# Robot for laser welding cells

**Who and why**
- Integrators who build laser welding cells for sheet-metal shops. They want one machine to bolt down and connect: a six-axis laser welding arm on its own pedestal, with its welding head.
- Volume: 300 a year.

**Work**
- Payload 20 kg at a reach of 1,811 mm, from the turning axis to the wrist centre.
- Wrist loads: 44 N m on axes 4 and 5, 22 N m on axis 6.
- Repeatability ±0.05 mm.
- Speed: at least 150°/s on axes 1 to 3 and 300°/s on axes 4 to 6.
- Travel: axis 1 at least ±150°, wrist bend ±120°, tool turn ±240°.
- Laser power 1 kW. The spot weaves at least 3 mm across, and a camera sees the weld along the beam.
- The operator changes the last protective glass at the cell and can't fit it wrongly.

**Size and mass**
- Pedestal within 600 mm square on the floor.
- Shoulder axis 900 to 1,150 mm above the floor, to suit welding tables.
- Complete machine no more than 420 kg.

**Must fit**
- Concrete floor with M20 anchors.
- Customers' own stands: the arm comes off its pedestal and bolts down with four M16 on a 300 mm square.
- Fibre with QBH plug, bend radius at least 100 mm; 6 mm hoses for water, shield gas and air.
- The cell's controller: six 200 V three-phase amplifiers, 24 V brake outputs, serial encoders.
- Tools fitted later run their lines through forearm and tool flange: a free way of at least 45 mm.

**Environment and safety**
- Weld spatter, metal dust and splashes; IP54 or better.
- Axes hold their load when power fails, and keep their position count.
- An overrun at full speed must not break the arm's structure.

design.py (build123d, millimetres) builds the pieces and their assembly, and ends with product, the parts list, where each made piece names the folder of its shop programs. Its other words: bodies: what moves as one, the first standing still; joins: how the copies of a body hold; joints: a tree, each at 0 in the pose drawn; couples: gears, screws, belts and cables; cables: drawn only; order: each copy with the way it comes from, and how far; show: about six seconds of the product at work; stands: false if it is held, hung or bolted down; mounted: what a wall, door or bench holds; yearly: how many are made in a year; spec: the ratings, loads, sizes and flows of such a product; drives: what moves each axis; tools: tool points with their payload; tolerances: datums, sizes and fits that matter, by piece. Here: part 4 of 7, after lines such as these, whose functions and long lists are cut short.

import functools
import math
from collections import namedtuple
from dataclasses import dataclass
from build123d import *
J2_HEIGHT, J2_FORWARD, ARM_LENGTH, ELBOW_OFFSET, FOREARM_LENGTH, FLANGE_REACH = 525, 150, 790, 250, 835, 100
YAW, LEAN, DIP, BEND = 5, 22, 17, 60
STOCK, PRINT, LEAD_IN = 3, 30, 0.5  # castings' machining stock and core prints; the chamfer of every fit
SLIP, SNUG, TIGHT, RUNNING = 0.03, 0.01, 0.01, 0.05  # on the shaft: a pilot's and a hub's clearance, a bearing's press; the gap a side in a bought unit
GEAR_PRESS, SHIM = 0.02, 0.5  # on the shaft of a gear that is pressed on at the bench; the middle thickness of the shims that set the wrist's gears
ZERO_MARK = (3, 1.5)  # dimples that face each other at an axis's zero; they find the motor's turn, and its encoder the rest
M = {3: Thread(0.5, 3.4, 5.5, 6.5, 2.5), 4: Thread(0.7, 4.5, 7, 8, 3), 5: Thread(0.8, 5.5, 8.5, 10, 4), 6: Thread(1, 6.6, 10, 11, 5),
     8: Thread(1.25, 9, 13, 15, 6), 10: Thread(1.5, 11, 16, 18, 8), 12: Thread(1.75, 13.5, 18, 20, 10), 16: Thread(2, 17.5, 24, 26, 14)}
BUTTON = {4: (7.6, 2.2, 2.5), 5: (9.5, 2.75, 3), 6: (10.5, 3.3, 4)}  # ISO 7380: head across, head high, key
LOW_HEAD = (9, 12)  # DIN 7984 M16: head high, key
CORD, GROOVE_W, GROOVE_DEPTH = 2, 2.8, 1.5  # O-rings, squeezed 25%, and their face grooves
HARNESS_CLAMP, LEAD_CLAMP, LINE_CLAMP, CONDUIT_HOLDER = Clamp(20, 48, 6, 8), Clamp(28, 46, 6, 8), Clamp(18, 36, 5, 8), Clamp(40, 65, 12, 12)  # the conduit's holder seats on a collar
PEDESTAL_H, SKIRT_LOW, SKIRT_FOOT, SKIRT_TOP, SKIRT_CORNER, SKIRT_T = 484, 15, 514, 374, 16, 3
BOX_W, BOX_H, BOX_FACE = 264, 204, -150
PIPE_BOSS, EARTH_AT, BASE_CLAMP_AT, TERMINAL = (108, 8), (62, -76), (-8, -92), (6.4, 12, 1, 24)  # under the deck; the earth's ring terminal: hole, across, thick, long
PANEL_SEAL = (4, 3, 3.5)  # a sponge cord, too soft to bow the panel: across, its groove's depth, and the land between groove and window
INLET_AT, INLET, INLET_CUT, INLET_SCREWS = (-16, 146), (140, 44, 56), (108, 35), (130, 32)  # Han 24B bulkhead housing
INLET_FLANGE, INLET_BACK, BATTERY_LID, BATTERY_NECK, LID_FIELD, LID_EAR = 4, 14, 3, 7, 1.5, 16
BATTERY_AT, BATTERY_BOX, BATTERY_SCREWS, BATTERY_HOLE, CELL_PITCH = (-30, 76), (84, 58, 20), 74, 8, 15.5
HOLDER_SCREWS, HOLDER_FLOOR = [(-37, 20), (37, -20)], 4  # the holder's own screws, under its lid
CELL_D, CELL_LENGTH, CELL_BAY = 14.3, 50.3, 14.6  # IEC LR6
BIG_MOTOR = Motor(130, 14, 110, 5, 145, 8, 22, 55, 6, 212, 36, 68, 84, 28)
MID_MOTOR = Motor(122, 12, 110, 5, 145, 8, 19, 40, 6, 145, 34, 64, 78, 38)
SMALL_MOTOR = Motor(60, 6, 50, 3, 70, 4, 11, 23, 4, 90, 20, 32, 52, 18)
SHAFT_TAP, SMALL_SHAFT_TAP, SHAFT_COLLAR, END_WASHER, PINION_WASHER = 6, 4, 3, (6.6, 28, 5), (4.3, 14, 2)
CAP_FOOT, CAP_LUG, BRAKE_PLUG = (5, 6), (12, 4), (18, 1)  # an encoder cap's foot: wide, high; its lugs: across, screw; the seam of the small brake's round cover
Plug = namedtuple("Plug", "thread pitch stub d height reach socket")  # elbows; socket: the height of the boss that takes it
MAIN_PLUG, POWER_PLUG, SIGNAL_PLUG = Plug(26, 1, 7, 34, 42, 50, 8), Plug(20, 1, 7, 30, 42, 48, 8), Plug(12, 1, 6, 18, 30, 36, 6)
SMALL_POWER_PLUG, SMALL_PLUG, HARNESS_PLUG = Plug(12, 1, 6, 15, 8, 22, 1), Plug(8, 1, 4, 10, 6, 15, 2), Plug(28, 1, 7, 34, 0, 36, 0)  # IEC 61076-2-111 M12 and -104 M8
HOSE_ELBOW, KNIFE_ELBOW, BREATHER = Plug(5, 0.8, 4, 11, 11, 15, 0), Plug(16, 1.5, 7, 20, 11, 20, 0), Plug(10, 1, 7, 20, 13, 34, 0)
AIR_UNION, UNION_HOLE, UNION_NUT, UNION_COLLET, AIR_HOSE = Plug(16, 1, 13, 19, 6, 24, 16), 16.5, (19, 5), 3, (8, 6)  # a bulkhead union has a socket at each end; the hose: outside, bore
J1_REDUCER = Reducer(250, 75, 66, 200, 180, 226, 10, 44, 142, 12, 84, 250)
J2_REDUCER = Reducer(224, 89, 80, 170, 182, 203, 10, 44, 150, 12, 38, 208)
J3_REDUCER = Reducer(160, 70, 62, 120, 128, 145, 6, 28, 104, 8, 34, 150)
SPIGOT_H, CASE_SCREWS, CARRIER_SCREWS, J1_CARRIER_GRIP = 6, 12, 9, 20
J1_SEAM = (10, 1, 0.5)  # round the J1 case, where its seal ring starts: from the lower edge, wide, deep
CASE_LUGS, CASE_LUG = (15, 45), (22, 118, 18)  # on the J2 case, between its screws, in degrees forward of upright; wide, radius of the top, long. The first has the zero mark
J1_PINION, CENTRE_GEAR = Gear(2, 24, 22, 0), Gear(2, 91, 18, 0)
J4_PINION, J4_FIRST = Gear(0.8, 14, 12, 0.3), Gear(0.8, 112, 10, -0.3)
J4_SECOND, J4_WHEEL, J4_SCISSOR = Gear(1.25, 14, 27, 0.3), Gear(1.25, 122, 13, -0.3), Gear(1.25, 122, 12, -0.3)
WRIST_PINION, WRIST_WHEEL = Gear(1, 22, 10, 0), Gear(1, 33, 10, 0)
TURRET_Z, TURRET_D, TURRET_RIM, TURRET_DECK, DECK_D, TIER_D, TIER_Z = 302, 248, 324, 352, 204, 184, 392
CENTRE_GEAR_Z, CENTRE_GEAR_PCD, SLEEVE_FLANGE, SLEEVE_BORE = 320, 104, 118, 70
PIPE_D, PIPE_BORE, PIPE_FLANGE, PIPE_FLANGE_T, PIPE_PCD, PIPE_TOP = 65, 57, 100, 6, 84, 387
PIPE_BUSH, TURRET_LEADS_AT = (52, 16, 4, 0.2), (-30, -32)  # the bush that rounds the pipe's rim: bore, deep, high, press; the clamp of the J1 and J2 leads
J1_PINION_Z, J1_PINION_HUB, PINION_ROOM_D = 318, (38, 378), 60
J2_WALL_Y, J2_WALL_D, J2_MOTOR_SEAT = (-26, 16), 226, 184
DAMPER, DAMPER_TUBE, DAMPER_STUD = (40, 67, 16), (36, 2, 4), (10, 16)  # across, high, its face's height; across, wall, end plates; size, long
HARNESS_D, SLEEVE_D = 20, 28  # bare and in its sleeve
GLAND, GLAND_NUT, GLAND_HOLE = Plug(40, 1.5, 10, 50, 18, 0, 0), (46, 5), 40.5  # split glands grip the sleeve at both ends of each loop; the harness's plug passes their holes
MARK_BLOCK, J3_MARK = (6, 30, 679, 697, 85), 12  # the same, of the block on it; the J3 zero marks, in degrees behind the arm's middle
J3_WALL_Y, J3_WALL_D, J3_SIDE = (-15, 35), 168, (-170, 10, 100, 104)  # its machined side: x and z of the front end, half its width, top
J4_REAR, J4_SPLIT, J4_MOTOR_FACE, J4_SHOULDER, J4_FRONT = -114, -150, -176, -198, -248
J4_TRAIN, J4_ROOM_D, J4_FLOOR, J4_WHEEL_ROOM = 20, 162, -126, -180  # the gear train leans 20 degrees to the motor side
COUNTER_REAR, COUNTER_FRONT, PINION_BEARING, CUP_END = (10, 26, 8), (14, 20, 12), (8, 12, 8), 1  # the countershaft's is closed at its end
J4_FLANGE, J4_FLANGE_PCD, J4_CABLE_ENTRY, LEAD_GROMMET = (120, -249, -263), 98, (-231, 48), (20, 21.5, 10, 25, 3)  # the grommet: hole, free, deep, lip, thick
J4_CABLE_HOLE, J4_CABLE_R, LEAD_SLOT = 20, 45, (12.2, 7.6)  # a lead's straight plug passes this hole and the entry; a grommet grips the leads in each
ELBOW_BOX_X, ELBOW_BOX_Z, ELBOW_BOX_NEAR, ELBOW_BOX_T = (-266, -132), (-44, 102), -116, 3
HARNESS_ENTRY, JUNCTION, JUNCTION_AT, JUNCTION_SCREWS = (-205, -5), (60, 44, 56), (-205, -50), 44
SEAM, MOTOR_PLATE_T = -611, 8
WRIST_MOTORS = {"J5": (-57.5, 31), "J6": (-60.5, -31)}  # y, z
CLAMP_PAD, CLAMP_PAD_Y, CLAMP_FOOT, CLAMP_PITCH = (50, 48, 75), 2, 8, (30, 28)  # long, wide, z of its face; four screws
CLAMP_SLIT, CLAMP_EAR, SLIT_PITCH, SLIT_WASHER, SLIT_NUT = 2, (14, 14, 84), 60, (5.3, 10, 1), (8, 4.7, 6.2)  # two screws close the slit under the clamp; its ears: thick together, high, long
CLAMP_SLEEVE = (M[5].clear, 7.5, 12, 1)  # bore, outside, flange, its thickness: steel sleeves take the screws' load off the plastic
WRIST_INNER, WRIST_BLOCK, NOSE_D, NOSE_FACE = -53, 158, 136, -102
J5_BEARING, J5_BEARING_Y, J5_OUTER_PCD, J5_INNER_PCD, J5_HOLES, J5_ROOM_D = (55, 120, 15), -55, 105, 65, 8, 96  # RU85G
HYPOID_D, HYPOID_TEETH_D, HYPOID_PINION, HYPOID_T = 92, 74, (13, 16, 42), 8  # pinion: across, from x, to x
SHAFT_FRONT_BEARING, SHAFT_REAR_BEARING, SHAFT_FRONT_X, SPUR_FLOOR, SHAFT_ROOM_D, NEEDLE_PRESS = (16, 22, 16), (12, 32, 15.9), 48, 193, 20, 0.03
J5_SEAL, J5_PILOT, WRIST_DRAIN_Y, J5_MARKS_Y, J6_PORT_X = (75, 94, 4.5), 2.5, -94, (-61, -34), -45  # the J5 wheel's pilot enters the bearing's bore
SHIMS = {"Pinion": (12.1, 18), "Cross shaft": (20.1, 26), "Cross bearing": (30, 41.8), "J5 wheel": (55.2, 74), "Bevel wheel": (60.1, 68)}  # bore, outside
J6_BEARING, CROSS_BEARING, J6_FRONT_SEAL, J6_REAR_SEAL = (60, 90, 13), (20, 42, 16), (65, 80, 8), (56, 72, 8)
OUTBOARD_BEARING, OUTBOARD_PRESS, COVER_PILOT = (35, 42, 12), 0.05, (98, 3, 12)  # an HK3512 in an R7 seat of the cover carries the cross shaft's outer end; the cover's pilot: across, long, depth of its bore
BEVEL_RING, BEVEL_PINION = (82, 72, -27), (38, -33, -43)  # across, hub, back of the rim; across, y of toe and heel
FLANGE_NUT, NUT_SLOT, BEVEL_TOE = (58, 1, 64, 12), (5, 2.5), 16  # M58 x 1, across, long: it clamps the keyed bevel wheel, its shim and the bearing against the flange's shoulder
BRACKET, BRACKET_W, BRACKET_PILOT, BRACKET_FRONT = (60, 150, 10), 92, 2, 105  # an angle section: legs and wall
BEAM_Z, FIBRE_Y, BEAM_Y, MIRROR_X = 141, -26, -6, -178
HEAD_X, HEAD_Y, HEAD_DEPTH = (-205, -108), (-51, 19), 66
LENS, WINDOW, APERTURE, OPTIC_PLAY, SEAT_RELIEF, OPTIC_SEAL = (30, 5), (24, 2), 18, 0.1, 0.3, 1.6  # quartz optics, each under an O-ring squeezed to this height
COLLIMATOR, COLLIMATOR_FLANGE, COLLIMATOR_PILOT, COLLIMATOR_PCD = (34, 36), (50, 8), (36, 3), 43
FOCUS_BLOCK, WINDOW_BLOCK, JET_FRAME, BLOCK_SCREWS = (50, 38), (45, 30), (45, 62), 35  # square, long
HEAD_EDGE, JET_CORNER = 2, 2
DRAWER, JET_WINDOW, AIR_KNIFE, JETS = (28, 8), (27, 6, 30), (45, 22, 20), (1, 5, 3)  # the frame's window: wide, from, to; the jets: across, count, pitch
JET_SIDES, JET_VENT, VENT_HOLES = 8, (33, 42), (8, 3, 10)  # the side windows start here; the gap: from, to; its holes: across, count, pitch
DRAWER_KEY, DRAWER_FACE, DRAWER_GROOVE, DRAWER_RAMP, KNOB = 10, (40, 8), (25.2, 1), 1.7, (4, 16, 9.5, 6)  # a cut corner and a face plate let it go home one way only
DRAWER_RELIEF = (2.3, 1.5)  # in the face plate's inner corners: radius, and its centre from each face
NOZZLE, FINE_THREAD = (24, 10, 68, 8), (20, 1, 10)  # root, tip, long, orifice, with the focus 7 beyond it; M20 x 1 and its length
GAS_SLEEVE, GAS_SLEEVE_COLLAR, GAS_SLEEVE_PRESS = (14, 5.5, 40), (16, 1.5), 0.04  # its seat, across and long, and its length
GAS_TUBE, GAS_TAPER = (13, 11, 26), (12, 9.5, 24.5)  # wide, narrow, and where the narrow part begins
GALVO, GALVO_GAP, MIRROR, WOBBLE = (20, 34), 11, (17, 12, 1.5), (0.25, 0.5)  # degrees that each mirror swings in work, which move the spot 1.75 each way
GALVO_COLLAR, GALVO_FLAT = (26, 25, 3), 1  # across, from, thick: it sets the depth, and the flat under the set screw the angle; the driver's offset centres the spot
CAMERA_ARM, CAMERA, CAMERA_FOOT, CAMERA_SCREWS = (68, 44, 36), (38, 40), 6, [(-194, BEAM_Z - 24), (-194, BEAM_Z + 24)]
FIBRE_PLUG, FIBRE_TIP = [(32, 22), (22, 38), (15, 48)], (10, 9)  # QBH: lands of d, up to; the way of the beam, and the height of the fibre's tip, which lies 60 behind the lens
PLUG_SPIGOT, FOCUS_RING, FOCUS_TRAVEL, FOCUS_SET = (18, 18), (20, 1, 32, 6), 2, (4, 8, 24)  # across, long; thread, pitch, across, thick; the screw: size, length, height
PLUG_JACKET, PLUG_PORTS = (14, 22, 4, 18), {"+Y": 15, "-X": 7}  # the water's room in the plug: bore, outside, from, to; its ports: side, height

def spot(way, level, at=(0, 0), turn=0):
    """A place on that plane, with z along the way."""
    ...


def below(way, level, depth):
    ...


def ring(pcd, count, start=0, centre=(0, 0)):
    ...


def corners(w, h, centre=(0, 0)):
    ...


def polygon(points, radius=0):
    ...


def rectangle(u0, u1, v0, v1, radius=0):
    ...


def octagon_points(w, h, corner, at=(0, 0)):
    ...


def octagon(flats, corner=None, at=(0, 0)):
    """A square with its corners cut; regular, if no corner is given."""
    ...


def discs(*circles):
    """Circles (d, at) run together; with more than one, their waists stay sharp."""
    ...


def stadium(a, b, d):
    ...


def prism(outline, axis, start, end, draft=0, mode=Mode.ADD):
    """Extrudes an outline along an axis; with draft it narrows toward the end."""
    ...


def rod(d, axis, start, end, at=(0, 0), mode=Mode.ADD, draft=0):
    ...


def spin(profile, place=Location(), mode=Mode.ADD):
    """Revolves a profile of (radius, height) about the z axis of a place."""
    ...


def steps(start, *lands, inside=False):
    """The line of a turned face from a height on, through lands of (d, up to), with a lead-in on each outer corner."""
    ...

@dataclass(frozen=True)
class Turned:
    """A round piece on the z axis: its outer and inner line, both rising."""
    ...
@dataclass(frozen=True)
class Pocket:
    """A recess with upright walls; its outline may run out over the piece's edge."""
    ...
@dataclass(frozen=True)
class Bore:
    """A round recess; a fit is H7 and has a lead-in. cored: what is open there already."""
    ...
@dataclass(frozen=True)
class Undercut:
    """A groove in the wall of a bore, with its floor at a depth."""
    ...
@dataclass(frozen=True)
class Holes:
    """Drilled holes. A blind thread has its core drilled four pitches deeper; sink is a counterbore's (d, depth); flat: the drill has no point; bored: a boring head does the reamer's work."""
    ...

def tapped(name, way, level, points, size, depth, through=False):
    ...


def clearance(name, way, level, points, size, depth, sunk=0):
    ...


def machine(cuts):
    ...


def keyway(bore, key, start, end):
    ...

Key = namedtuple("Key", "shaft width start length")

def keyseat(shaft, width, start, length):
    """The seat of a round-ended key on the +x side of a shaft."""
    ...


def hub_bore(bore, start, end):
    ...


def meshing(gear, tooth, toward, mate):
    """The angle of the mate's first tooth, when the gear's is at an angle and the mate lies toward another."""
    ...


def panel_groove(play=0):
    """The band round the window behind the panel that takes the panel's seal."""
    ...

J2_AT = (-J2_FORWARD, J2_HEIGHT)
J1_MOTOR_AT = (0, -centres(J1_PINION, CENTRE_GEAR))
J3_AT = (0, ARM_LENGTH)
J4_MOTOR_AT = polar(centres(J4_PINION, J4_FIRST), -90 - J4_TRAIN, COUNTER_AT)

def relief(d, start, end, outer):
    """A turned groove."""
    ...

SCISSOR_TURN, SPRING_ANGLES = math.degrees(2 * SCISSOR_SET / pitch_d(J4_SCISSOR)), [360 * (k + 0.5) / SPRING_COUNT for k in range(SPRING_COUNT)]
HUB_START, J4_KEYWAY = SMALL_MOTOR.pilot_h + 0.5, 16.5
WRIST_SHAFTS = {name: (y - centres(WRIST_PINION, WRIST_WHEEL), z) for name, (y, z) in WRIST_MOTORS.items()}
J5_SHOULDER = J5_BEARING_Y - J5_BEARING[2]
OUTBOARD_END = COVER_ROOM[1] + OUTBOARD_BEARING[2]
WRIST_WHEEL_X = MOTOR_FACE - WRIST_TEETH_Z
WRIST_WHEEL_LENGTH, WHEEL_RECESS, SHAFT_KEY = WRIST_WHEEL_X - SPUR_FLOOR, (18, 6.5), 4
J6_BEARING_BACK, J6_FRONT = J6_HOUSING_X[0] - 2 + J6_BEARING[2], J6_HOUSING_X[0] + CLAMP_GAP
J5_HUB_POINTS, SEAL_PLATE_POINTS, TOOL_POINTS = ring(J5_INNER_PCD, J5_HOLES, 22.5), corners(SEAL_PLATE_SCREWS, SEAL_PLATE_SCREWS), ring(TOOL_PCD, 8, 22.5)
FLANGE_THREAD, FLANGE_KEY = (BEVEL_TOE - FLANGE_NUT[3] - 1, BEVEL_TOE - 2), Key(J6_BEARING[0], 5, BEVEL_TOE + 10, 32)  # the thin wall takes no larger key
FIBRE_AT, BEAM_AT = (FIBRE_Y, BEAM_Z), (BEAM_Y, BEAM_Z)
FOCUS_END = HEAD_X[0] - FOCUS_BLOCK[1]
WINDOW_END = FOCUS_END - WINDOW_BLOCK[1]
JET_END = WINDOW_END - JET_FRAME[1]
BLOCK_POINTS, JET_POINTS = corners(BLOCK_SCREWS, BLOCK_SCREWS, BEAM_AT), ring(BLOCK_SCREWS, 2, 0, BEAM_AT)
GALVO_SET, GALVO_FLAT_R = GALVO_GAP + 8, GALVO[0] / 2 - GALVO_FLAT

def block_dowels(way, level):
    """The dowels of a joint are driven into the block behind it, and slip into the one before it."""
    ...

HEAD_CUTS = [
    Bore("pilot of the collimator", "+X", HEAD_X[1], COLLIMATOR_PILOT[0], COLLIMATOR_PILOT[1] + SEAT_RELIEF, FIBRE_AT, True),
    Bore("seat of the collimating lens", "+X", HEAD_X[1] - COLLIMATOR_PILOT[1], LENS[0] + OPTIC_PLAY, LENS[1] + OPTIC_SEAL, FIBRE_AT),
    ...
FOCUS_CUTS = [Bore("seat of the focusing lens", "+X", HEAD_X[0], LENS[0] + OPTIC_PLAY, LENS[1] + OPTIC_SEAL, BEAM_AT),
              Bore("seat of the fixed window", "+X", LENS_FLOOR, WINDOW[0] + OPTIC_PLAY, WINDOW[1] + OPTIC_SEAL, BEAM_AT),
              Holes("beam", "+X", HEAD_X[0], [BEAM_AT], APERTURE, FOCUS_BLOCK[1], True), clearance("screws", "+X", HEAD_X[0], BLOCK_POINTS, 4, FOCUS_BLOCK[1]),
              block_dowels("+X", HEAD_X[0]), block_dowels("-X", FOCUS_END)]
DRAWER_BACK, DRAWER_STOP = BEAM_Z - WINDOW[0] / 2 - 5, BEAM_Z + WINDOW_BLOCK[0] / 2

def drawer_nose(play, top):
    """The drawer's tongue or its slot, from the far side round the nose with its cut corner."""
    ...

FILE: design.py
WINDOW_CUTS = [Pocket("slot of the drawer", "+X", FOCUS_END, polygon(drawer_nose(0, BEAM_Z + 34), 5.5), DRAWER[1]),
               Holes("beam", "+X", FOCUS_END, [BEAM_AT], APERTURE, WINDOW_BLOCK[1], True), block_dowels("+X", FOCUS_END), block_dowels("-X", WINDOW_END),
               clearance("screws", "-X", WINDOW_END, BLOCK_POINTS, 4, WINDOW_BLOCK[1], 5), tapped("frame screws", "-X", WINDOW_END, JET_POINTS, 4, 10),
               tapped("set screw", "-Y", BEAM_Y - WINDOW_BLOCK[0] / 2, [(FOCUS_END - DRAWER[1] / 2, BEAM_Z + 9)], 4, (WINDOW_BLOCK[0] - DRAWER[0]) / 2, True)]
DRAWER_TOP = FOCUS_END - OPTIC_PLAY
DRAWER_CUTS = [Bore("seat of the window", "+X", DRAWER_TOP, WINDOW[0] + OPTIC_PLAY, WINDOW[1] + OPTIC_SEAL - OPTIC_PLAY, BEAM_AT), Holes("beam", "+X", DRAWER_TOP, [BEAM_AT], APERTURE, DRAWER[1], True),
               Undercut("groove that keeps the O-ring", "+X", DRAWER_TOP, *DRAWER_GROOVE, OPTIC_SEAL - OPTIC_PLAY, BEAM_AT),
               tapped("knob", "+Z", DRAWER_STOP + DRAWER_FACE[1], [(FOCUS_END - DRAWER[1] / 2, BEAM_Y)], KNOB[0], KNOB[3] + 2)]
KNIFE_X, GAS_X = WINDOW_END - JET_WINDOW[1] - AIR_KNIFE[1] / 2 - 3, JET_END + FINE_THREAD[2] + 1.5
KNIFE_POINTS = [(KNIFE_X, y) for y, _ in JET_POINTS]
JET_BACK, GAS_SLEEVE_SEAT = BEAM_Z - JET_FRAME[0] / 2, JET_VENT[1] + 0.5
JET_CUTS = [Holes("beam and gas sleeve", "+X", WINDOW_END, [BEAM_AT], GAS_SLEEVE[0], JET_FRAME[1] - FINE_THREAD[2], True, reamed=True, sink=(GAS_SLEEVE_COLLAR[0] + 1, GAS_SLEEVE_SEAT)),
            *(clearance("screws", way, x, JET_POINTS, 4, JET_FRAME[1] / 2) for way, x in (("-X", JET_END), ("+X", WINDOW_END))),
            block_dowels("+X", WINDOW_END), Holes("nozzle", "-X", JET_END, [BEAM_AT], FINE_THREAD[0], FINE_THREAD[2], pitch=FINE_THREAD[1], flat=True),
            Pocket("window of the cross jet", "+Z", JET_BACK + JET_FRAME[0], rectangle(WINDOW_END - JET_WINDOW[1], WINDOW_END - JET_WINDOW[2], BEAM_Y - JET_WINDOW[0] / 2, BEAM_Y + JET_WINDOW[0] / 2, 9), JET_FRAME[0] + 0.5),
            *(Pocket(name, way, below(way, BEAM_Y, -JET_FRAME[0] / 2), rectangle(WINDOW_END - start, WINDOW_END - end, BEAM_Z - JET_WINDOW[0] / 2, BEAM_Z + JET_WINDOW[0] / 2, radius), JET_FRAME[0] / 2 + 0.5)
              for way in ("+Y", "-Y") for name, start, end, radius in (("side window", JET_SIDES, JET_WINDOW[2], 5.5), ("vented gap", *JET_VENT, 4.4))),
            Holes("vents", "+Z", JET_BACK + JET_FRAME[0], [(WINDOW_END - sum(JET_VENT) / 2, BEAM_Y + (k - (VENT_HOLES[1] - 1) / 2) * VENT_HOLES[2]) for k in range(VENT_HOLES[1])], VENT_HOLES[0], JET_FRAME[0], True),
            tapped("gas inlet", "+Z", JET_BACK + JET_FRAME[0], [(GAS_X, BEAM_Y)], 5, JET_FRAME[0] / 2 - 8.5, True), tapped("knife screws", "-Z", JET_BACK, KNIFE_POINTS, 4, (JET_FRAME[0] - JET_WINDOW[0]) / 2, True)]
KNIFE_BACK = JET_BACK - AIR_KNIFE[2]
KNIFE_CUTS = [clearance("screws", "-Z", KNIFE_BACK, KNIFE_POINTS, 4, AIR_KNIFE[2], 3), Holes("air inlet", "-Z", KNIFE_BACK, [(KNIFE_X, BEAM_Y)], KNIFE_ELBOW.thread, 10, pitch=KNIFE_ELBOW.pitch, flat=True),
              Holes("jets", "+Z", JET_BACK, [(KNIFE_X, BEAM_Y + (k - (JETS[1] - 1) / 2) * JETS[2]) for k in range(JETS[1])], JETS[0], 4, True)]


def block_outline(block, corner=1):
    """The section of a block on the beam's axis, with its long edges cut."""
    return octagon(block[0], corner, BEAM_AT)


def head_outline():
    return polygon(octagon_points(HEAD_Y[1] - HEAD_Y[0], HEAD_DEPTH, HEAD_EDGE, (sum(HEAD_Y) / 2, BRACKET_FRONT + HEAD_DEPTH / 2)))


def make_head_body():
    with BuildPart() as part:
        prism(head_outline(), "X", *HEAD_X)
        machine(HEAD_CUTS)
    return part.part


def make_focus_block():
    with BuildPart() as part:
        prism(block_outline(FOCUS_BLOCK), "X", HEAD_X[0], FOCUS_END)
        machine(FOCUS_CUTS)
        edge = BEAM_Z + FOCUS_BLOCK[0] / 2  # a lead-in of 30 degrees for the drawer's O-ring
        prism(polygon([(FOCUS_END, edge), (FOCUS_END, edge - DRAWER_RAMP), (FOCUS_END + DRAWER_RAMP * math.tan(math.radians(30)), edge)]), "Y", BEAM_Y - FOCUS_BLOCK[0], BEAM_Y + FOCUS_BLOCK[0], mode=Mode.SUBTRACT)
    return part.part


def make_window_block():
    with BuildPart() as part:
        prism(block_outline(WINDOW_BLOCK), "X", FOCUS_END, WINDOW_END)
        machine(WINDOW_CUTS)
    return part.part


def make_jet_frame():
    with BuildPart() as part:
        prism(block_outline(JET_FRAME, JET_CORNER), "X", WINDOW_END, JET_END)
        machine(JET_CUTS)
    return part.part


def drawer_outline():
    """The tongue and its face plate, whose inner corners are relieved for the cutter."""
    tongue, half, top = drawer_nose(OPTIC_PLAY, DRAWER_STOP), DRAWER_FACE[0] / 2, DRAWER_STOP + DRAWER_FACE[1]
    radius, offset = DRAWER_RELIEF
    with BuildSketch(mode=Mode.PRIVATE) as sketch:
        with BuildLine():
            Polyline(*tongue, (BEAM_Y - half, DRAWER_STOP), (BEAM_Y - half, top), (BEAM_Y + half, top), (BEAM_Y + half, DRAWER_STOP), close=True)
        make_face()
        fillet(sketch.vertices().filter_by(lambda v: v.Y < BEAM_Z), 6)
        fillet(sketch.vertices().filter_by(lambda v: v.Y > top - 1), 2)
        with Locations(*((y + side * offset, z - offset) for (y, z), side in ((tongue[0], 1), (tongue[-1], -1)))):
            Circle(radius, mode=Mode.SUBTRACT)
    return sketch.sketch


def make_window_drawer():
    with BuildPart() as part:
        prism(drawer_outline(), "X", DRAWER_TOP, FOCUS_END - DRAWER[1])
        machine(DRAWER_CUTS)
    return part.part


def knife_outline():
    return polygon(corners(AIR_KNIFE[1], AIR_KNIFE[0], (KNIFE_X, BEAM_Y)), 2)


def make_air_knife():
    with BuildPart() as part:
        prism(knife_outline(), "Z", JET_BACK, KNIFE_BACK)
        machine(KNIFE_CUTS)
    return part.part


COLLIMATOR_BLANK = Turned(steps(-COLLIMATOR_PILOT[1], (COLLIMATOR_PILOT[0] - SLIP, 0), COLLIMATOR_FLANGE, COLLIMATOR),
                          steps(-COLLIMATOR_PILOT[1], (PLUG_SPIGOT[0], COLLIMATOR[1] - 2 * FOCUS_TRAVEL), (FOCUS_RING[0] + 1, COLLIMATOR[1]), inside=True))
COLLIMATOR_CUTS = [clearance("screws", "-Z", 0, ring(COLLIMATOR_PCD, 4, 45), 4, COLLIMATOR_FLANGE[1]), tapped("set screw", "+X", COLLIMATOR[0] / 2, [(0, FOCUS_SET[2])], FOCUS_SET[0], (COLLIMATOR[0] - PLUG_SPIGOT[0]) / 2 + 0.5, True)]
NOZZLE_BLANK = Turned([*steps(1 - FINE_THREAD[2], (FINE_THREAD[0], 0), (NOZZLE[0], 5))[:-2], (NOZZLE[0] / 2, 5), (NOZZLE[1] / 2, NOZZLE[2])])
GAS_SLEEVE_BLANK = Turned([(GAS_SLEEVE_COLLAR[0] / 2, -GAS_SLEEVE_COLLAR[1]), (GAS_SLEEVE_COLLAR[0] / 2, 0), *(((GAS_SLEEVE[0] + GAS_SLEEVE_PRESS) / 2, z) for z in (0, GAS_SLEEVE[1])),
                           (GAS_TUBE[0] / 2, GAS_SLEEVE[1] + 1), *((GAS_TUBE[1] / 2, z) for z in (GAS_TUBE[2], GAS_SLEEVE[2]))],
                          [(GAS_TAPER[0] / 2, -GAS_SLEEVE_COLLAR[1]), *((GAS_TAPER[1] / 2, z) for z in (GAS_TAPER[2], GAS_SLEEVE[2]))])
NOZZLE_RELIEF, NOZZLE_BORES = (FINE_THREAD[0] - 1.6, -2, 0), [(GAS_TUBE[0] + 2, 12), (GAS_TUBE[1] + 2, 40), (NOZZLE[3], NOZZLE[2])]


def make_gas_sleeve():
    with BuildPart() as part:
        spin(GAS_SLEEVE_BLANK.profile)
    return part.part


def make_collimator():
    with BuildPart() as part:
        spin(COLLIMATOR_BLANK.profile)
        machine(COLLIMATOR_CUTS)
    return part.part


def make_nozzle():
    with BuildPart() as part:
        spin(NOZZLE_BLANK.profile)
        relief(*NOZZLE_RELIEF, FINE_THREAD[0] + 1)
        for d, end in NOZZLE_BORES:
            point = d / 2 / math.tan(math.radians(70))
            spin([(0, -FINE_THREAD[2]), (d / 2, -FINE_THREAD[2]), (d / 2, end), (0, end + point)], mode=Mode.SUBTRACT)
    return part.part


# ======== Bought parts: fasteners, bearings and seals ========

def tube(bore, outer, start, end, at=(0, 0), mode=Mode.ADD):
    spin([(bore / 2, start), (outer / 2, start), (outer / 2, end), (bore / 2, end)], Pos(*at), mode)


def hexagon(flats):
    return polygon(ring(flats / math.cos(math.pi / 6), 6))


@functools.cache
def make_screw(standard, size, length):
    """Cap, low cap, button or set screw; it bears on z = 0."""
    r, head, key = size / 2, M[size].head / 2, M[size].key
    tip = min(0.6, 0.12 * size)
    shank = [(r, 0), (r, tip - length), (r - tip, -length), (0, -length)]
    if standard == "ISO7380":
        across_head, high, key = BUTTON[size]
        crown = [(0.22 * across_head, high), (0.43 * across_head, 0.45 * high), (across_head / 2, 0.15 * high), (across_head / 2, 0)]
    elif standard == "ISO4026":
        high, key, crown = 0, size / 2, []
    else:
        high, key = (size, key) if standard == "ISO4762" else LOW_HEAD
        crown = [(0.9 * head, high), (head, 0.9 * high), (head, 0)]
    with BuildPart() as part:
        spin([(0, high), *crown, *shank])
        prism(hexagon(key), "Z", high, high - (high or size) / 2, mode=Mode.SUBTRACT)
    return part.part


@functools.cache
def make_dowel(d, length):
    end = d / 10
    with BuildPart() as part:
        spin([(0, 0), (d / 2 - end, 0), (d / 2, end), (d / 2, length - end), (d / 2 - end, length), (0, length)])
    return part.part


@functools.cache
def make_washer(bore, outer, thick):
    with BuildPart() as part:
        tube(bore, outer, 0, thick)
    return part.part


def key_bar(key):
    """A DIN 6885 A key in its seat."""
    seat = keyseat(*key)
    prism(seat.outline, "X", seat.level - seat.depth, seat.level - seat.depth + min(key.width, 7))


@functools.cache
def make_key(key):
    with BuildPart() as part:
        key_bar(key)
    return part.part


def make_locknut(size):
    """A slotted KM nut."""
    thread, _, outer, thick = size
    with BuildPart() as part:
        spin([(thread / 2, 0), (outer / 2, 0), (outer / 2, 0.75 * thick), (outer / 2 - thick / 4, thick), (thread / 2, thick)])
        with PolarLocations(outer / 2, 4):
            Box(thick / 2, thick / 2 + 1, 2 * thick, mode=Mode.SUBTRACT)
    return part.part


@functools.cache
def make_bearing(size, inner):
    """One ring of a bearing, with its seals; the rolling parts aren't drawn."""
    bore, outer, width = size
    track = bore + 0.32 * (outer - bore)
    with BuildPart() as part:
        if inner:
            spin(Turned([(track / 2, 0), (track / 2, width)], hub_bore(bore, 0, width)).profile)
        else:
            spin([(track / 2 + RUNNING, 0), (outer / 2 - 0.3, 0), (outer / 2, 0.3), (outer / 2, width - 0.3), (outer / 2 - 0.3, width), (track / 2 + RUNNING, width)])
    return part.part


def make_needle_cup():
    """A drawn cup whose far end is closed; the needles aren't drawn."""
    bore, outer, width = COUNTER_FRONT
    with BuildPart() as part:
        spin([(bore / 2, 0), (outer / 2, 0), (outer / 2, width - LEAD_IN), (outer / 2 - LEAD_IN, width), (0, width), (0, width - CUP_END), (bore / 2, width - CUP_END)])
    return part.part


J5_OUTER_HOLES = clearance("screws", "+Z", J5_BEARING[2], ring(J5_OUTER_PCD, J5_HOLES), 5, J5_BEARING[2], 5.5)


def make_j5_bearing(inner):
    """A crossed roller bearing with holes in both rings."""
    with BuildPart() as part:
        add(make_bearing(J5_BEARING, inner))
        machine([clearance("screws", "+Z", J5_BEARING[2], J5_HUB_POINTS, 5, J5_BEARING[2]) if inner else J5_OUTER_HOLES])
    return part.part


def make_lip_seal(size):
    """DIN 3760: its closed side is z = 0."""
    lip, outer, width = size[0] / 2, size[1] / 2, size[2]
    with BuildPart() as part:
        spin([(lip + 0.6, 0), (outer - 0.5, 0), (outer, 0.5), (outer, width), (outer - 2, width), (outer - 2, 2), (lip + 2.5, 2), (lip + 2.5, width - 1), (lip + 0.8, width - 1), (lip, width - 2)])
    return part.part


def make_o_ring(bore):
    with BuildPart() as part:
        Torus((bore + CORD) / 2, CORD / 2)
    return part.part


@functools.cache
def make_gland():
    """A split cable gland, screwed up on the sleeve; z = 0 is the sheet."""
    with BuildPart() as part:
        spin(Turned(steps(-GLAND.stub, (GLAND.thread, 0), (GLAND.d, GLAND.height / 3), (GLAND.d - 6, GLAND.height)), hub_bore(SLEEVE_D, -GLAND.stub, GLAND.height)).profile)
    return part.part


def make_pipe_bush():
    bore, deep, high, press = PIPE_BUSH
    with BuildPart() as part:
        spin(Turned(steps(-deep, (PIPE_BORE + press, 0), (PIPE_D, high)), [(bore / 2, -deep), (bore / 2, high)]).profile)
        fillet(part.edges().filter_by(GeomType.CIRCLE).group_by(Axis.Z)[-1].sort_by(SortBy.RADIUS)[0], high)
    return part.part


def make_panel_seal():
    """A sponge cord, as the panel squeezes it into its groove."""
    with BuildPart() as part:
        prism(panel_groove(0.1), "Y", BOX_FACE, BOX_FACE + PANEL_SEAL[1])
    return part.part


def make_face_seal(size):
    """A V-ring or axial shaft seal; its lip runs on z = 0."""
    bore, r, width = size[0] / 2, size[1] / 2, size[2]
    with BuildPart() as part:
        spin([(bore, width), (bore, 0.4 * width), (r - 1, 0), (r, 0), (r, 0.1 * width), ((bore + r) / 2, 0.45 * width), (r - 2, 0.55 * width), (r - 2, width)])
    return part.part


@functools.cache
def make_shim(name):
    with BuildPart() as part:
        tube(*SHIMS[name], 0, SHIM)
        if name == "J5 wheel":
            machine([clearance("screws", "+Z", SHIM, J5_HUB_POINTS, 5, SHIM)])
    return part.part


def make_clamp_sleeve():
    bore, d, flange, thick = CLAMP_SLEEVE
    with BuildPart() as part:
        tube(bore, d, 0, CLAMP_FOOT)
        tube(bore, flange, CLAMP_FOOT, CLAMP_FOOT + thick)
    return part.part


def make_knob():
    """DIN 464."""
    thread, d, high, length = KNOB
    with BuildPart() as part:
        spin(Turned(steps(-length, (thread, 0), (2 * thread, high - 3.5), (d, high))).profile)
    return part.part


def make_lead_grommet():
    """A split plug, larger than its hole, that closes on the four flat leads, one on the other."""
    d, free, deep, lip, thick = LEAD_GROMMET
    with BuildPart() as part:
        spin([(0, -deep), (d / 2 - 1, -deep), (free / 2, 3 - deep), (free / 2, 0), (lip / 2, 0), (lip / 2, thick), (0, thick)])
        prism(polygon(corners(*LEAD_SLOT), 1), "Z", -deep, thick, mode=Mode.SUBTRACT)
    return part.part


@functools.cache
def make_clamp(clamp):
    """Its stud is screwed in below z = 0, and its ring lies about x."""
    r, half = clamp.bore / 2, clamp.stud
    collar = 0 if clamp is CONDUIT_HOLDER else clamp.height - r - 9
    with BuildPart() as part:
        spin(Turned(steps(-clamp.engaged, (clamp.stud, collar), (1.7 * clamp.stud, clamp.height - r))).profile)
        spin([(0, -half), (r + 3, -half), (r + 3, half), (0, half)], spot("+X", 0, (0, clamp.height)))
        rod(2 * r, "X", -half, half, (0, clamp.height), Mode.SUBTRACT)
    return part.part


def make_terminal():
    hole, d, thick, long = TERMINAL
    with BuildPart() as part:
        tube(hole, d, 0, thick)
        prism(rectangle(hole / 2 + 1, long / 2 + 1, -2.5, 2.5), "Z", 0, thick)
        rod(6, "X", long / 2, long, (0, 3.2))
    return part.part


@functools.cache
def make_thin_nut(thread, flats, thick):
    with BuildPart() as part:
        prism(hexagon(flats), "Z", 0, thick)
        rod(thread, "Z", 0, thick, mode=Mode.SUBTRACT)
    return part.part


def make_slit_nut():
    """ISO 7040 M5, with its nylon collar."""
    flats, thick, high = SLIT_NUT
    with BuildPart() as part:
        add(make_thin_nut(5, flats, thick))
        spin([(2.5, thick), (flats / 2 - 0.25, thick), (flats / 2 - 0.8, high), (2.5, high)])
    return part.part


def make_damper():
    """A steel tube between two plates, with a urethane face on one and a stud under the other."""
    (d, high, face), (tube_d, wall, plate), (stud, length) = DAMPER, DAMPER_TUBE, DAMPER_STUD
    with BuildPart() as part:
        spin([(0, -length), *steps(-length, (stud, 0), (d, plate), (tube_d, high - face - plate), (d, high - 3))[:-2], (d / 2, high - 3), (d / 2 - 3, high), (0, high)])
        rod(tube_d - 2 * wall, "Z", plate, high - face - plate, mode=Mode.SUBTRACT)
    return part.part


FILLER_PLUG = Plug(10, 1, 8, 14, 3, 0, 0)


def make_filler_plug():
    with BuildPart() as part:
        spin(Turned(steps(-FILLER_PLUG.stub, (FILLER_PLUG.thread, 0), (FILLER_PLUG.d, FILLER_PLUG.height))).profile)
        prism(hexagon(5), "Z", FILLER_PLUG.height, -2, mode=Mode.SUBTRACT)
    return part.part


# ======== Bought parts: motors. z = 0 is the flange's face, the shaft points to +z and the sockets to -y ========

def sockets(motor):
    """The tapped sockets on the stator, the brake and the encoder, each with its plug."""
    power, signal = {BIG_MOTOR: (MAIN_PLUG, SIGNAL_PLUG), MID_MOTOR: (POWER_PLUG, SIGNAL_PLUG), SMALL_MOTOR: (SMALL_POWER_PLUG, SMALL_PLUG)}[motor]
    where = {"brake": (power, motor.flange, motor.length - motor.brake / 2), "encoder": (signal, motor.cap, motor.length + motor.cap_h / 2)}
    if motor is MID_MOTOR:
        where["stator"] = (signal, motor.flange, motor.plate + signal.d)
    return {part: (plug, Holes("socket", "-Y", -flats / 2 - plug.socket, [(0, -back)], plug.thread, plug.stub + 1, True, plug.pitch)) for part, (plug, flats, back) in where.items()}


def socket_boss(motor, part):
    if part in sockets(motor):
        plug, hole = sockets(motor)[part]
        prism(polygon(corners(plug.d + 2, plug.d + 2, hole.points[0]), 2), "Y", hole.level, hole.level + plug.socket + 1)
        hole.cut()


def magnet_span(motor):
    return -motor.plate - 8, motor.brake - motor.length + 8


@functools.cache
def make_stator(motor):
    front, rear = magnet_span(motor)
    with BuildPart() as part:
        prism(octagon(motor.flange, round(motor.flange / 13)), "Z", 0, -motor.plate)
        prism(octagon(motor.flange), "Z", -motor.plate, motor.brake - motor.length)
        spin(Turned(steps(-1, (motor.pilot - SLIP, motor.pilot_h))).profile)
        rod(motor.shaft + 2 * (SHAFT_COLLAR + RUNNING), "Z", motor.pilot_h, -motor.length, mode=Mode.SUBTRACT)
        rod(motor.rotor + 1, "Z", front + RUNNING, rear - RUNNING, mode=Mode.SUBTRACT)
        machine([clearance("screws", "+Z", 0, ring(motor.pcd, 4, 45), motor.screw, motor.plate)])
        socket_boss(motor, "stator")
    return part.part


@functools.cache
def make_brake(motor):
    with BuildPart() as part:
        prism(octagon(motor.flange), "Z", motor.brake - motor.length, -motor.length)
        rod(motor.shaft + 2 * (SHAFT_COLLAR + RUNNING), "Z", 0, -motor.length, mode=Mode.SUBTRACT)
        socket_boss(motor, "brake")
        if motor is SMALL_MOTOR:
            r, seam = BRAKE_PLUG[0] / 2, BRAKE_PLUG[1]
            spin([(r, 0), (r, -seam), (r - seam, -seam), (r - seam, 0)], spot("+Y", motor.flange / 2, (0, motor.brake / 2 - motor.length)), Mode.SUBTRACT)
    return part.part


@functools.cache
def make_encoder(motor):
    with BuildPart() as part:
        prism(octagon(motor.cap), "Z", -motor.length, -motor.length - motor.cap_h)
        chamfer(part.faces().sort_by(Axis.Z)[0].edges(), motor.cap_h / 12)
        if motor is not SMALL_MOTOR:
            lug_top = -motor.length - motor.cap_h / 2
            prism(octagon(motor.cap + 2 * CAP_FOOT[0]), "Z", -motor.length, -motor.length - CAP_FOOT[1])
            for at in ring(motor.cap + CAP_FOOT[0] + CAP_LUG[1], 4, 45):
                rod(CAP_LUG[0], "Z", -motor.length, lug_top, at)
                rod(M[CAP_LUG[1]].head, "Z", lug_top, lug_top - CAP_LUG[1], at)
        rod(motor.shaft + 1, "Z", -motor.length, -motor.length - motor.cap_h / 2 - 1, mode=Mode.SUBTRACT)
        socket_boss(motor, "encoder")
    return part.part


def shaft_tap(motor):
    return tapped("end screw", "+Z", motor.shaft_h, [(0, 0)], *((SMALL_SHAFT_TAP, 11.5) if motor is SMALL_MOTOR else (SHAFT_TAP, 16)))

def shaft_shoulder(motor):
    return HUB_START if motor is SMALL_MOTOR else TIER_Z - J1_PINION_HUB[1]


@functools.cache
def make_rotor(motor):
    """Shaft and magnets; each shaft comes with its key and a tapped end."""
    (front, rear), collar, shoulder = magnet_span(motor), motor.shaft + 2 * SHAFT_COLLAR, shaft_shoulder(motor)
    with BuildPart() as part:
        spin(Turned(steps(-motor.length - motor.cap_h / 2, (motor.shaft, 1 - motor.length), (collar, rear), (motor.rotor, front), (collar, shoulder), (motor.shaft - SNUG, motor.shaft_h - 0.5))).profile)
        key_bar(Key(motor.shaft, motor.key, shoulder + 2, int(motor.shaft_h - shoulder - 5)))
        shaft_tap(motor).cut()
    return part.part


@functools.cache
def make_elbow(plug):
    """A right-angle plug or hose fitting: screwed in along z, with its outlet along +x."""
    r = plug.d / 2
    with BuildPart() as part:
        spin(Turned(steps(-plug.stub, (plug.thread, 0), (plug.d, 0.55 * plug.height), (0.84 * plug.d, plug.height))).profile)
        with Locations((0, 0, plug.height)):
            Sphere(0.94 * r)
        spin(Turned(steps(0, (0.8 * plug.d, 0.55 * plug.reach), (0.9 * plug.d, 0.85 * plug.reach), (0.7 * plug.d, plug.reach))).profile, spot("+X", 0, (0, plug.height)))
    return part.part


@functools.cache
def make_straight_plug(plug):
    with BuildPart() as part:
        spin(Turned(steps(-plug.stub, (plug.thread, 0), (plug.d, 0.5 * plug.reach), (0.85 * plug.d, plug.reach))).profile)
    return part.part


# ======== Bought parts: reducers. z = 0 is the case's mounting face and the carrier faces +z ========

def carrier_holes(reducer):
    return tapped("screws", "+Z", reducer.length, ring(reducer.carrier_pcd, CARRIER_SCREWS), reducer.carrier_screw, 2 * reducer.carrier_screw)


def carrier_line(reducer, play=0):
    r, low, high = (reducer.carrier - SLIP) / 2 + play, reducer.case / 3 - play, reducer.case / 2 + play
    return [(r, SPIGOT_H - play), (r, low), (r + 3, low), (r + 3, high), (r, high)]


def sleeve_collar(play=0, mode=Mode.ADD):
    tube(J1_REDUCER.bore - 1, J1_REDUCER.bore + 2 * (5 + play), J1_REDUCER.case / 3 - play, J1_REDUCER.case / 2 + play, mode=mode)


CASE_MARKS = {J2_REDUCER: (CASE_LUG[1], -90 - CASE_LUGS[0]), J3_REDUCER: (J3_REDUCER.nose / 2, 90 - J3_MARK)}


def make_reducer_case(reducer):
    mouth = reducer.spigot / 2 - 10
    bore = carrier_line(reducer, RUNNING)
    with BuildPart() as part:
        spin([(mouth, -SPIGOT_H), *steps(-SPIGOT_H, (reducer.spigot - SLIP, 0), (reducer.d, reducer.case_grip + 12), (reducer.nose, reducer.case)), (bore[-1][0], reducer.case), *bore[::-1], (mouth, bore[0][1])])
        machine([clearance("screws", "+Z", reducer.case, ring(reducer.case_pcd, CASE_SCREWS), reducer.case_screw, reducer.case, reducer.case - reducer.case_grip)])
        if reducer is J1_REDUCER:
            tube(reducer.d - 2 * J1_SEAM[2], reducer.d, reducer.case - J1_SEAM[0], reducer.case - J1_SEAM[0] + J1_SEAM[1], mode=Mode.SUBTRACT)
        if reducer is J2_REDUCER:
            for angle in CASE_LUGS:
                prism(Rot(0, 0, -angle) * rectangle(-CASE_LUG[0] / 2, CASE_LUG[0] / 2, -CASE_LUG[1], 4 - reducer.nose / 2, 1), "Z", reducer.case - CASE_LUG[2], reducer.case)
        if reducer in CASE_MARKS:
            radius, angle = CASE_MARKS[reducer]
            with Locations(Rot(0, 0, angle) * spot("+X", radius, (0, reducer.case - 8))):
                Hole(ZERO_MARK[0] / 2, ZERO_MARK[1])
    return part.part


def make_reducer_carrier(reducer):
    line, bore = carrier_line(reducer), reducer.bore / 2 + RUNNING
    r = line[-1][0]
    with BuildPart() as part:
        spin([(bore, SPIGOT_H), *line, (r, reducer.length - LEAD_IN), (r - LEAD_IN, reducer.length), (bore, reducer.length)])
        if reducer is J1_REDUCER:
            sleeve_collar(RUNNING, Mode.SUBTRACT)
        machine([carrier_holes(reducer)])
    return part.part


SLEEVE_FACE = TURRET_Z - CENTRE_GEAR_Z
SLEEVE_HOLES = tapped("gear screws", "-Z", SLEEVE_FACE, ring(CENTRE_GEAR_PCD, 6), 6, 10, True)


def make_input_sleeve():
    """The hollow input of the J1 reducer, with a flange and a pilot for the centre gear."""
    with BuildPart() as part:
        spin(Turned(steps(SLEEVE_FACE - 6, (J1_REDUCER.bore - SLIP, SLEEVE_FACE), (SLEEVE_FLANGE, SLEEVE_FACE + SLEEVE_HOLES.depth), (J1_REDUCER.bore, J1_REDUCER.length - 3)),
                    hub_bore(SLEEVE_BORE, SLEEVE_FACE - 6, J1_REDUCER.length - 3)).profile)
        sleeve_collar()
        SLEEVE_HOLES.cut()
    return part.part


INPUT_WEB = 8


def make_input_gear(reducer, motor, wall):
    """The input of a solid reducer, measured from the motor's face: bored and keyed for the motor, whose end screw holds it."""
    start, web, end = shaft_shoulder(motor), motor.shaft_h + INPUT_WEB, wall[1] - wall[0] + reducer.length - 6
    with BuildPart() as part:
        spin(Turned(steps(start, (reducer.bore, end)), steps(start, (motor.shaft, motor.shaft_h), (M[SHAFT_TAP].clear, web), (M[SHAFT_TAP].sink + 3, end), inside=True)).profile)
        keyway(motor.shaft, motor.key, start, motor.shaft_h)
    return part.part


# The wrist's matched gear sets; their teeth aren't drawn.
HYPOID_FACES = {name: y + side * (HYPOID_PINION[0] + 1) / 2 for (name, (y, _)), side in zip(WRIST_SHAFTS.items(), (1, -1))}
PINION_END, CROSS_END = WRIST_WHEEL_X - WHEEL_RECESS[1] - 0.5, HYPOID_FACES["J6"] - HYPOID_T + 0.5
PINION_TAP, CROSS_TAP = tapped("end screw", "+Z", PINION_END, [(0, 0)], 4, 11), tapped("end screw", "+Z", -CROSS_END, [(0, 0)], SHAFT_TAP, 16)
J5_WHEEL_HOLES = clearance("screws", "+Z", HYPOID_T, J5_HUB_POINTS, 5, HYPOID_T, 5.2)
PINION_KEY, CROSS_KEY = Key(SHAFT_REAR_BEARING[0], SHAFT_KEY, SPUR_FLOOR + 1, 10), Key(CROSS_BEARING[0], 6, 3 - J5_SHOULDER, 25)
CROSS_SHOULDER = 24


def make_hypoid_pinion():
    """Along z, which is the wrist body's x."""
    (d, toe, heel), front, rear = HYPOID_PINION, SHAFT_FRONT_BEARING, SHAFT_REAR_BEARING
    with BuildPart() as part:
        spin([(0, toe), (d / 2 - 2, toe), (d / 2, heel - 4), (d / 2, heel), *steps(heel, (front[0] - SLIP, SHAFT_FRONT_X + front[2] + 1), (front[0] + 1, SPUR_FLOOR - rear[2] - SHIM), (rear[0] + TIGHT, SPUR_FLOOR), (rear[0] - SNUG, PINION_END)), (0, PINION_END)])
        machine([keyseat(*PINION_KEY), PINION_TAP])
    return part.part


def make_j5_wheel():
    """Its pilot enters the J5 bearing's inner ring; it bears on that ring and on the cross shaft's bearing, each through a shim."""
    bore, recess, pilot, r = CROSS_BEARING[1] / 2 - 4, CROSS_BEARING[1] / 2 + 0.25, (J5_BEARING[0] - SNUG) / 2, HYPOID_D / 2
    with BuildPart() as part:
        spin([(bore, SHIM), (recess, SHIM), (recess, -J5_PILOT), (pilot - LEAD_IN, -J5_PILOT), (pilot, LEAD_IN - J5_PILOT), (pilot, SHIM), (HYPOID_TEETH_D / 2, SHIM), (HYPOID_TEETH_D / 2, 1),
              (r, 1), (r, HYPOID_T - 1), (r - 1, HYPOID_T), (bore, HYPOID_T)])
        J5_WHEEL_HOLES.cut()
    return part.part


def make_j6_wheel():
    """Along z, which is the wrist's -y. The collar round its end washer is the journal of the outboard bearing."""
    face, r, hub = -HYPOID_FACES["J6"], HYPOID_D / 2, CROSS_BEARING[0] / 2 + 6
    back, end = face + HYPOID_T, OUTBOARD_END - NOSE_FACE
    with BuildPart() as part:
        spin(Turned([(hub - 3, SHIM - J5_SHOULDER), (hub, SHIM + 1 - J5_SHOULDER), (hub, face + 2), (HYPOID_TEETH_D / 2, face + 2), (HYPOID_TEETH_D / 2, face), (r - 1, face), (r, face + 1), (r, back),
                     ((OUTBOARD_BEARING[0] - SLIP) / 2, back), *steps(back, (OUTBOARD_BEARING[0] - SLIP, end))[2:]],
                    steps(SHIM - J5_SHOULDER, (CROSS_BEARING[0], back), (END_WASHER[1] + 1, end), inside=True)).profile)
        keyway(CROSS_BEARING[0], CROSS_KEY.width, -J5_SHOULDER, back)
    return part.part


def make_bevel_pinion():
    """With its shaft, along z, which is the wrist's -y."""
    r, toe, heel = BEVEL_PINION[0] / 2, -BEVEL_PINION[1], -BEVEL_PINION[2]
    with BuildPart() as part:
        spin([(0, toe), (r * toe / heel, toe), (r, heel), *steps(heel + 3, (CROSS_SHOULDER, -J5_SHOULDER - CROSS_BEARING[2] - SHIM), (CROSS_BEARING[0] + TIGHT, -J5_SHOULDER), (CROSS_BEARING[0] - SNUG, -CROSS_END))[1:], (0, -CROSS_END)])
        machine([keyseat(*CROSS_KEY), CROSS_TAP])
    return part.part


def make_bevel_wheel():
    """Along z, like the flange that carries it."""
    (d, hub, back), bore, slope = BEVEL_RING, J6_BEARING[0] / 2, BEVEL_PINION[0] / 2 / -BEVEL_PINION[2]
    with BuildPart() as part:
        nose = -J6_BEARING_BACK - SHIM
        spin([(bore, BEVEL_TOE), ((BEVEL_TOE - 1) / slope, BEVEL_TOE), (d / 2, d / 2 * slope + 1), (d / 2, -back), (hub / 2, -back), (hub / 2, nose - 1), (bore + 4, nose), (bore, nose)])
        keyway(J6_BEARING[0], FLANGE_KEY.width, 0, nose)
    return part.part


# ======== Bought parts: electrics and optics ========

def make_inlet():
    """A Han 24B bulkhead housing with its insert and two locking levers; z = 0 is the panel."""
    (w, h, high), (cut_w, cut_h) = INLET, INLET_CUT
    with BuildPart() as part:
        prism(polygon(corners(w, h), 5), "Z", 0, INLET_FLANGE)
        prism(polygon(corners(cut_w + 3, h - 2), 5), "Z", INLET_FLANGE, high)
        prism(polygon(corners(cut_w - 2, cut_h - 2), 3), "Z", 0, -INLET_BACK)
        prism(polygon(corners(cut_w - 6, cut_h - 2), 3), "Z", high, high - 14, mode=Mode.SUBTRACT)
        for x in (-cut_w / 4, cut_w / 4):
            prism(polygon(corners(10, h + 10, (x, 0)), 2), "Z", high / 2 - 6, high / 2 + 10)
        with Locations((0, 0, high - 14)), GridLocations(8.5, 14, 11, 2):
            Cylinder(1.25, 10, align=(Align.CENTER, Align.CENTER, Align.MIN))
        machine([clearance("screws", "+Z", INLET_FLANGE, corners(*INLET_SCREWS), 4, INLET_FLANGE)])
    return part.part


def make_air_union():
    """A bulkhead union with a push-in socket at each end; z = 0 is the sheet."""
    (hose, bore), d, inner, outer = AIR_HOSE, AIR_UNION.thread, -AIR_UNION.stub - UNION_COLLET, AIR_UNION.reach
    with BuildPart() as part:
        spin(Turned(steps(inner, (d - 3, -AIR_UNION.stub), (d, 0), (d - 2, outer - UNION_COLLET), (d, outer)),
                    steps(inner, (hose, inner + AIR_UNION.socket), (bore, outer - AIR_UNION.socket), (hose, outer), inside=True)).profile)
        prism(hexagon(AIR_UNION.d) - discs((d - 4, (0, 0))), "Z", 0, AIR_UNION.height)
    return part.part


CELL_XS, BATTERY_DEEP = [(k - 1.5) * CELL_PITCH for k in range(4)], BATTERY_BOX[2] - BATTERY_LID
CELL_Z, LID_INSERTS = BATTERY_DEEP - CELL_BAY / 2, tapped("lid screws", "+Z", BATTERY_DEEP, ring(BATTERY_SCREWS, 2), 4, 9)


def make_battery_holder():
    """Its leads leave by a neck, which takes them through the panel."""
    with BuildPart() as part:
        prism(polygon(corners(*BATTERY_BOX[:2]), 5), "Z", 0, BATTERY_DEEP)
        rod(BATTERY_HOLE - 1, "Z", 0, -BATTERY_NECK)
        for x in CELL_XS:
            prism(stadium((x, CELL_Z), (x, BATTERY_DEEP + 1), CELL_BAY), "Y", -CELL_LENGTH / 2, CELL_LENGTH / 2, mode=Mode.SUBTRACT)
        machine([LID_INSERTS, clearance("screws", "+Z", BATTERY_DEEP, HOLDER_SCREWS, 4, BATTERY_DEEP, BATTERY_DEEP - HOLDER_FLOOR)])
    return part.part


def make_battery_lid():
    with BuildPart() as part:
        prism(polygon(corners(*BATTERY_BOX[:2]), 5), "Z", 0, BATTERY_LID + LID_FIELD)
        for x in (-BATTERY_BOX[0] / 2, BATTERY_BOX[0] / 2):
            prism(polygon(ring(2 * LID_EAR, 4, 0, (x, 0))), "Z", BATTERY_LID, BATTERY_LID + LID_FIELD, mode=Mode.SUBTRACT)
        machine([clearance("screws", "+Z", BATTERY_LID, ring(BATTERY_SCREWS, 2), 4, BATTERY_LID)])
    return part.part


def make_cell():
    r, pip = CELL_D / 2, CELL_LENGTH - 1.2
    with BuildPart() as part:
        spin([(0, 0), (r - 0.4, 0), (r, 0.5), (r, pip - 0.5), (r - 0.4, pip), (2.55, pip), (2.55, CELL_LENGTH), (0, CELL_LENGTH)])
    return part.part


JUNCTION_HOLES = tapped("screws", "-Z", 0, ring(JUNCTION_SCREWS, 2), 4, 9)


def junction_socket(plug, way, *at):
    level = {"+X": JUNCTION[0] / 2, "+Y": JUNCTION[1] / 2, "+Z": JUNCTION[2]}[way]
    return plug, Holes("socket", way, level, [at], plug.thread, plug.stub + 1, True, plug.pitch)


# The harness and the leads of motors J3 to J6 plug into the junction
JUNCTION_SOCKETS = {"harness": junction_socket(HARNESS_PLUG, "+Y", 0, HARNESS_ENTRY[1] - ELBOW_BOX_Z[0] - ELBOW_BOX_T), "J3 brake": junction_socket(POWER_PLUG, "+X", 0, 18),
                    **{f"J3 {part}": junction_socket(SMALL_PLUG, "+X", y, 42) for part, y in (("encoder", -10), ("stator", 8))},
                    **{f"{name} {part}": junction_socket(plug, "+Z", x, y) for part, plug, y in (("brake", SMALL_POWER_PLUG, 5), ("encoder", SMALL_PLUG, -12)) for name, x in (("J4", 18), ("J5", 0), ("J6", -18))}}


def make_junction():
    with BuildPart() as part:
        prism(polygon(corners(*JUNCTION[:2]), 6), "Z", 0, JUNCTION[2])
        machine([JUNCTION_HOLES, *(hole for _, hole in JUNCTION_SOCKETS.values())])
    return part.part


def make_optic(d, thick):
    with BuildPart() as part:
        rod(d, "Z", 0, thick)
    return part.part


def make_galvanometer():
    """The mirror's middle is the origin."""
    with BuildPart() as part:
        collar, seat, thick = GALVO_COLLAR
        spin(Turned(steps(GALVO_GAP, (GALVO[0] - SLIP, seat), (collar, seat + thick), (GALVO[0], GALVO_GAP + GALVO[1]))).profile)
        prism(rectangle(-GALVO[0], GALVO[0], -GALVO[0], -GALVO_FLAT_R), "Z", GALVO_SET - 4, GALVO_SET + 4, mode=Mode.SUBTRACT)
        spin(galvo_shaft(RUNNING), mode=Mode.SUBTRACT)
    return part.part


def galvo_shaft(play=0):
    r, low, high = 1.5 + play, GALVO_GAP + 5 - play, GALVO_GAP + GALVO[1] - 8 + play
    return [(0, GALVO_GAP - 2), (r, GALVO_GAP - 2), (r, low), (r + 2, low), (r + 2, high), (0, high)]


def make_mirror(tilt):
    """A galvanometer's rotor with its mirror, whose face passes through the origin. An upright one is held by its edge, a tilted one by its back."""
    long, wide, thick = MIRROR
    with BuildPart() as part:
        spin(galvo_shaft())
        rod(2, "Z", 1.2 if tilt else wide / 2 - 0.7, GALVO_GAP)
        with Locations(Rot(0, tilt, 0)):
            Box(thick, *((wide, long) if tilt else (long, wide)), align=(Align.MAX, Align.CENTER, Align.CENTER))
    return part.part


def make_camera():
    """A coaxial camera on its right-angle viewing arm, in the head's own coordinates. It looks through the first mirror, which is dichroic."""
    (long, wide, high), (d, lens), y = CAMERA_ARM, CAMERA, HEAD_Y[0]
    at = (y - long + wide / 2, BEAM_Z)
    with BuildPart() as part:
        prism(polygon(corners(wide, CAMERA_SCREWS[1][1] - CAMERA_SCREWS[0][1] + 10, (MIRROR_X - 1, BEAM_Z)), 3), "Y", y, y - CAMERA_FOOT)
        rear, front = MIRROR_X + wide / 2 - 1, MIRROR_X - wide / 2 - 1
        prism(polygon([(front, y), (rear, y), (rear, y - long), (front + wide / 2, y - long), (front, y - long + wide / 2)]), "Z", BEAM_Z - high / 2, BEAM_Z + high / 2)
        spin(Turned(steps(0, (d - 4, lens / 2), (d, lens / 2 + 5), (d - 10, lens), (10, lens + 8))).profile, spot("+X", rear, at))
        machine([clearance("screws", "-Y", y - CAMERA_FOOT, CAMERA_SCREWS, 4, CAMERA_FOOT)])
    return part.part


FOCUS_THREAD = FOCUS_RING[3] + 2 * FOCUS_TRAVEL
PLUG_HOLES = [Holes("water port", way, below(way, 0, -FIBRE_PLUG[0][0] / 2), [(0, z)], HOSE_ELBOW.thread, HOSE_ELBOW.stub + 2, True, HOSE_ELBOW.pitch, sink=(HOSE_ELBOW.d + 1, 1)) for way, z in PLUG_PORTS.items()]


def make_fibre_plug():
    """A water-cooled QBH plug in its receiver; z = 0 is the shoulder over the focus ring's thread."""
    end = -FOCUS_THREAD - PLUG_SPIGOT[1]
    with BuildPart() as part:
        spin(Turned(steps(end, (PLUG_SPIGOT[0] - SLIP, -FOCUS_THREAD), (FOCUS_RING[0], 0), *FIBRE_PLUG)).profile)
        rod(FIBRE_TIP[0], "Z", end, FIBRE_TIP[1], mode=Mode.SUBTRACT)
        tube(*PLUG_JACKET, mode=Mode.SUBTRACT)
        machine(PLUG_HOLES)
    return part.part


# ======== Where everything lies ========

BASE = Pos(0, 0, PEDESTAL_H)
TURRET = BASE * Rot(0, 0, YAW)
ARM = TURRET * Pos(-J2_FORWARD, 0, J2_HEIGHT) * Rot(0, -LEAN, 0)
ELBOW = ARM * Pos(0, 0, ARM_LENGTH) * Rot(0, LEAN - DIP, 0)
FOREARM = ELBOW * Pos(0, 0, ELBOW_OFFSET)
CHEEK = FOREARM * Pos(-FOREARM_LENGTH, 0, 0)
WRIST = CHEEK * Rot(0, -BEND, 0)

J1_PINION_TURN = meshing(CENTRE_GEAR, 0, -90, J1_PINION)
COUNTER_TURN = meshing(J4_WHEEL, SCISSOR_TURN / 2, -90 - J4_TRAIN, J4_SECOND)
J4_PINION_TURN = meshing(J4_FIRST, COUNTER_TURN, -90 - J4_TRAIN, J4_PINION)
WRIST_WHEEL_TURN = meshing(WRIST_PINION, 180, 180, WRIST_WHEEL)

# Each motor: its size, the body that carries it, and the places of its stator and its rotor.
Servo = namedtuple("Servo", "motor body stator rotor")


def servo(motor, body, frame, way, level, at, turn, rotor_turn):
    return Servo(motor, body, frame * spot(way, level, at, turn), frame * spot(way, level, at, rotor_turn))


SERVOS = {"J1": servo(BIG_MOTOR, "turret", TURRET, "-Z", TIER_Z, J1_MOTOR_AT, 180, -J1_PINION_TURN),
          "J2": servo(BIG_MOTOR, "turret", TURRET, "+Y", J2_WALL_Y[0], J2_AT, 180, 0),
          "J3": servo(MID_MOTOR, "elbow", ELBOW, "+Y", J3_WALL_Y[0], (0, 0), 180, 0),
          "J4": servo(SMALL_MOTOR, "elbow", FOREARM, "+X", J4_MOTOR_FACE, J4_MOTOR_AT, 90, J4_PINION_TURN),
          **{name: servo(SMALL_MOTOR, "forearm", FOREARM, "-X", SEAM, at, -90, 180) for name, at in WRIST_MOTORS.items()}}
J1, J2, J3, J4, J5, J6 = SERVOS.values()
PLUG_TURNS = {"J1 brake": 90, "J1 encoder": 0, "J2 brake": 110, "J2 encoder": 180, "J3 brake": 100, "J3 encoder": 0, "J3 stator": 0,
              "J4 brake": 150, "J4 encoder": 150, "J5 brake": -145, "J5 encoder": -145, "J6 brake": -35, "J6 encoder": -35}
PLUGS = {f"{name} {part}": (plug, s.stator * hole.seats()[0] * Rot(0, 0, PLUG_TURNS[f"{name} {part}"])) for name, s in SERVOS.items() for part, (plug, hole) in sockets(s.motor).items()}

J1_CASE, J1_CARRIER = TURRET * spot("-Z", TURRET_Z), BASE * spot("-Z", TURRET_Z)
J2_CASE, J2_CARRIER = TURRET * spot("+Y", J2_WALL_Y[1], J2_AT), ARM * spot("+Y", J2_WALL_Y[1], turn=-90)
J3_CASE, J3_CARRIER = ELBOW * spot("+Y", J3_WALL_Y[1]), ARM * spot("+Y", J3_WALL_Y[1], J3_AT, -90)
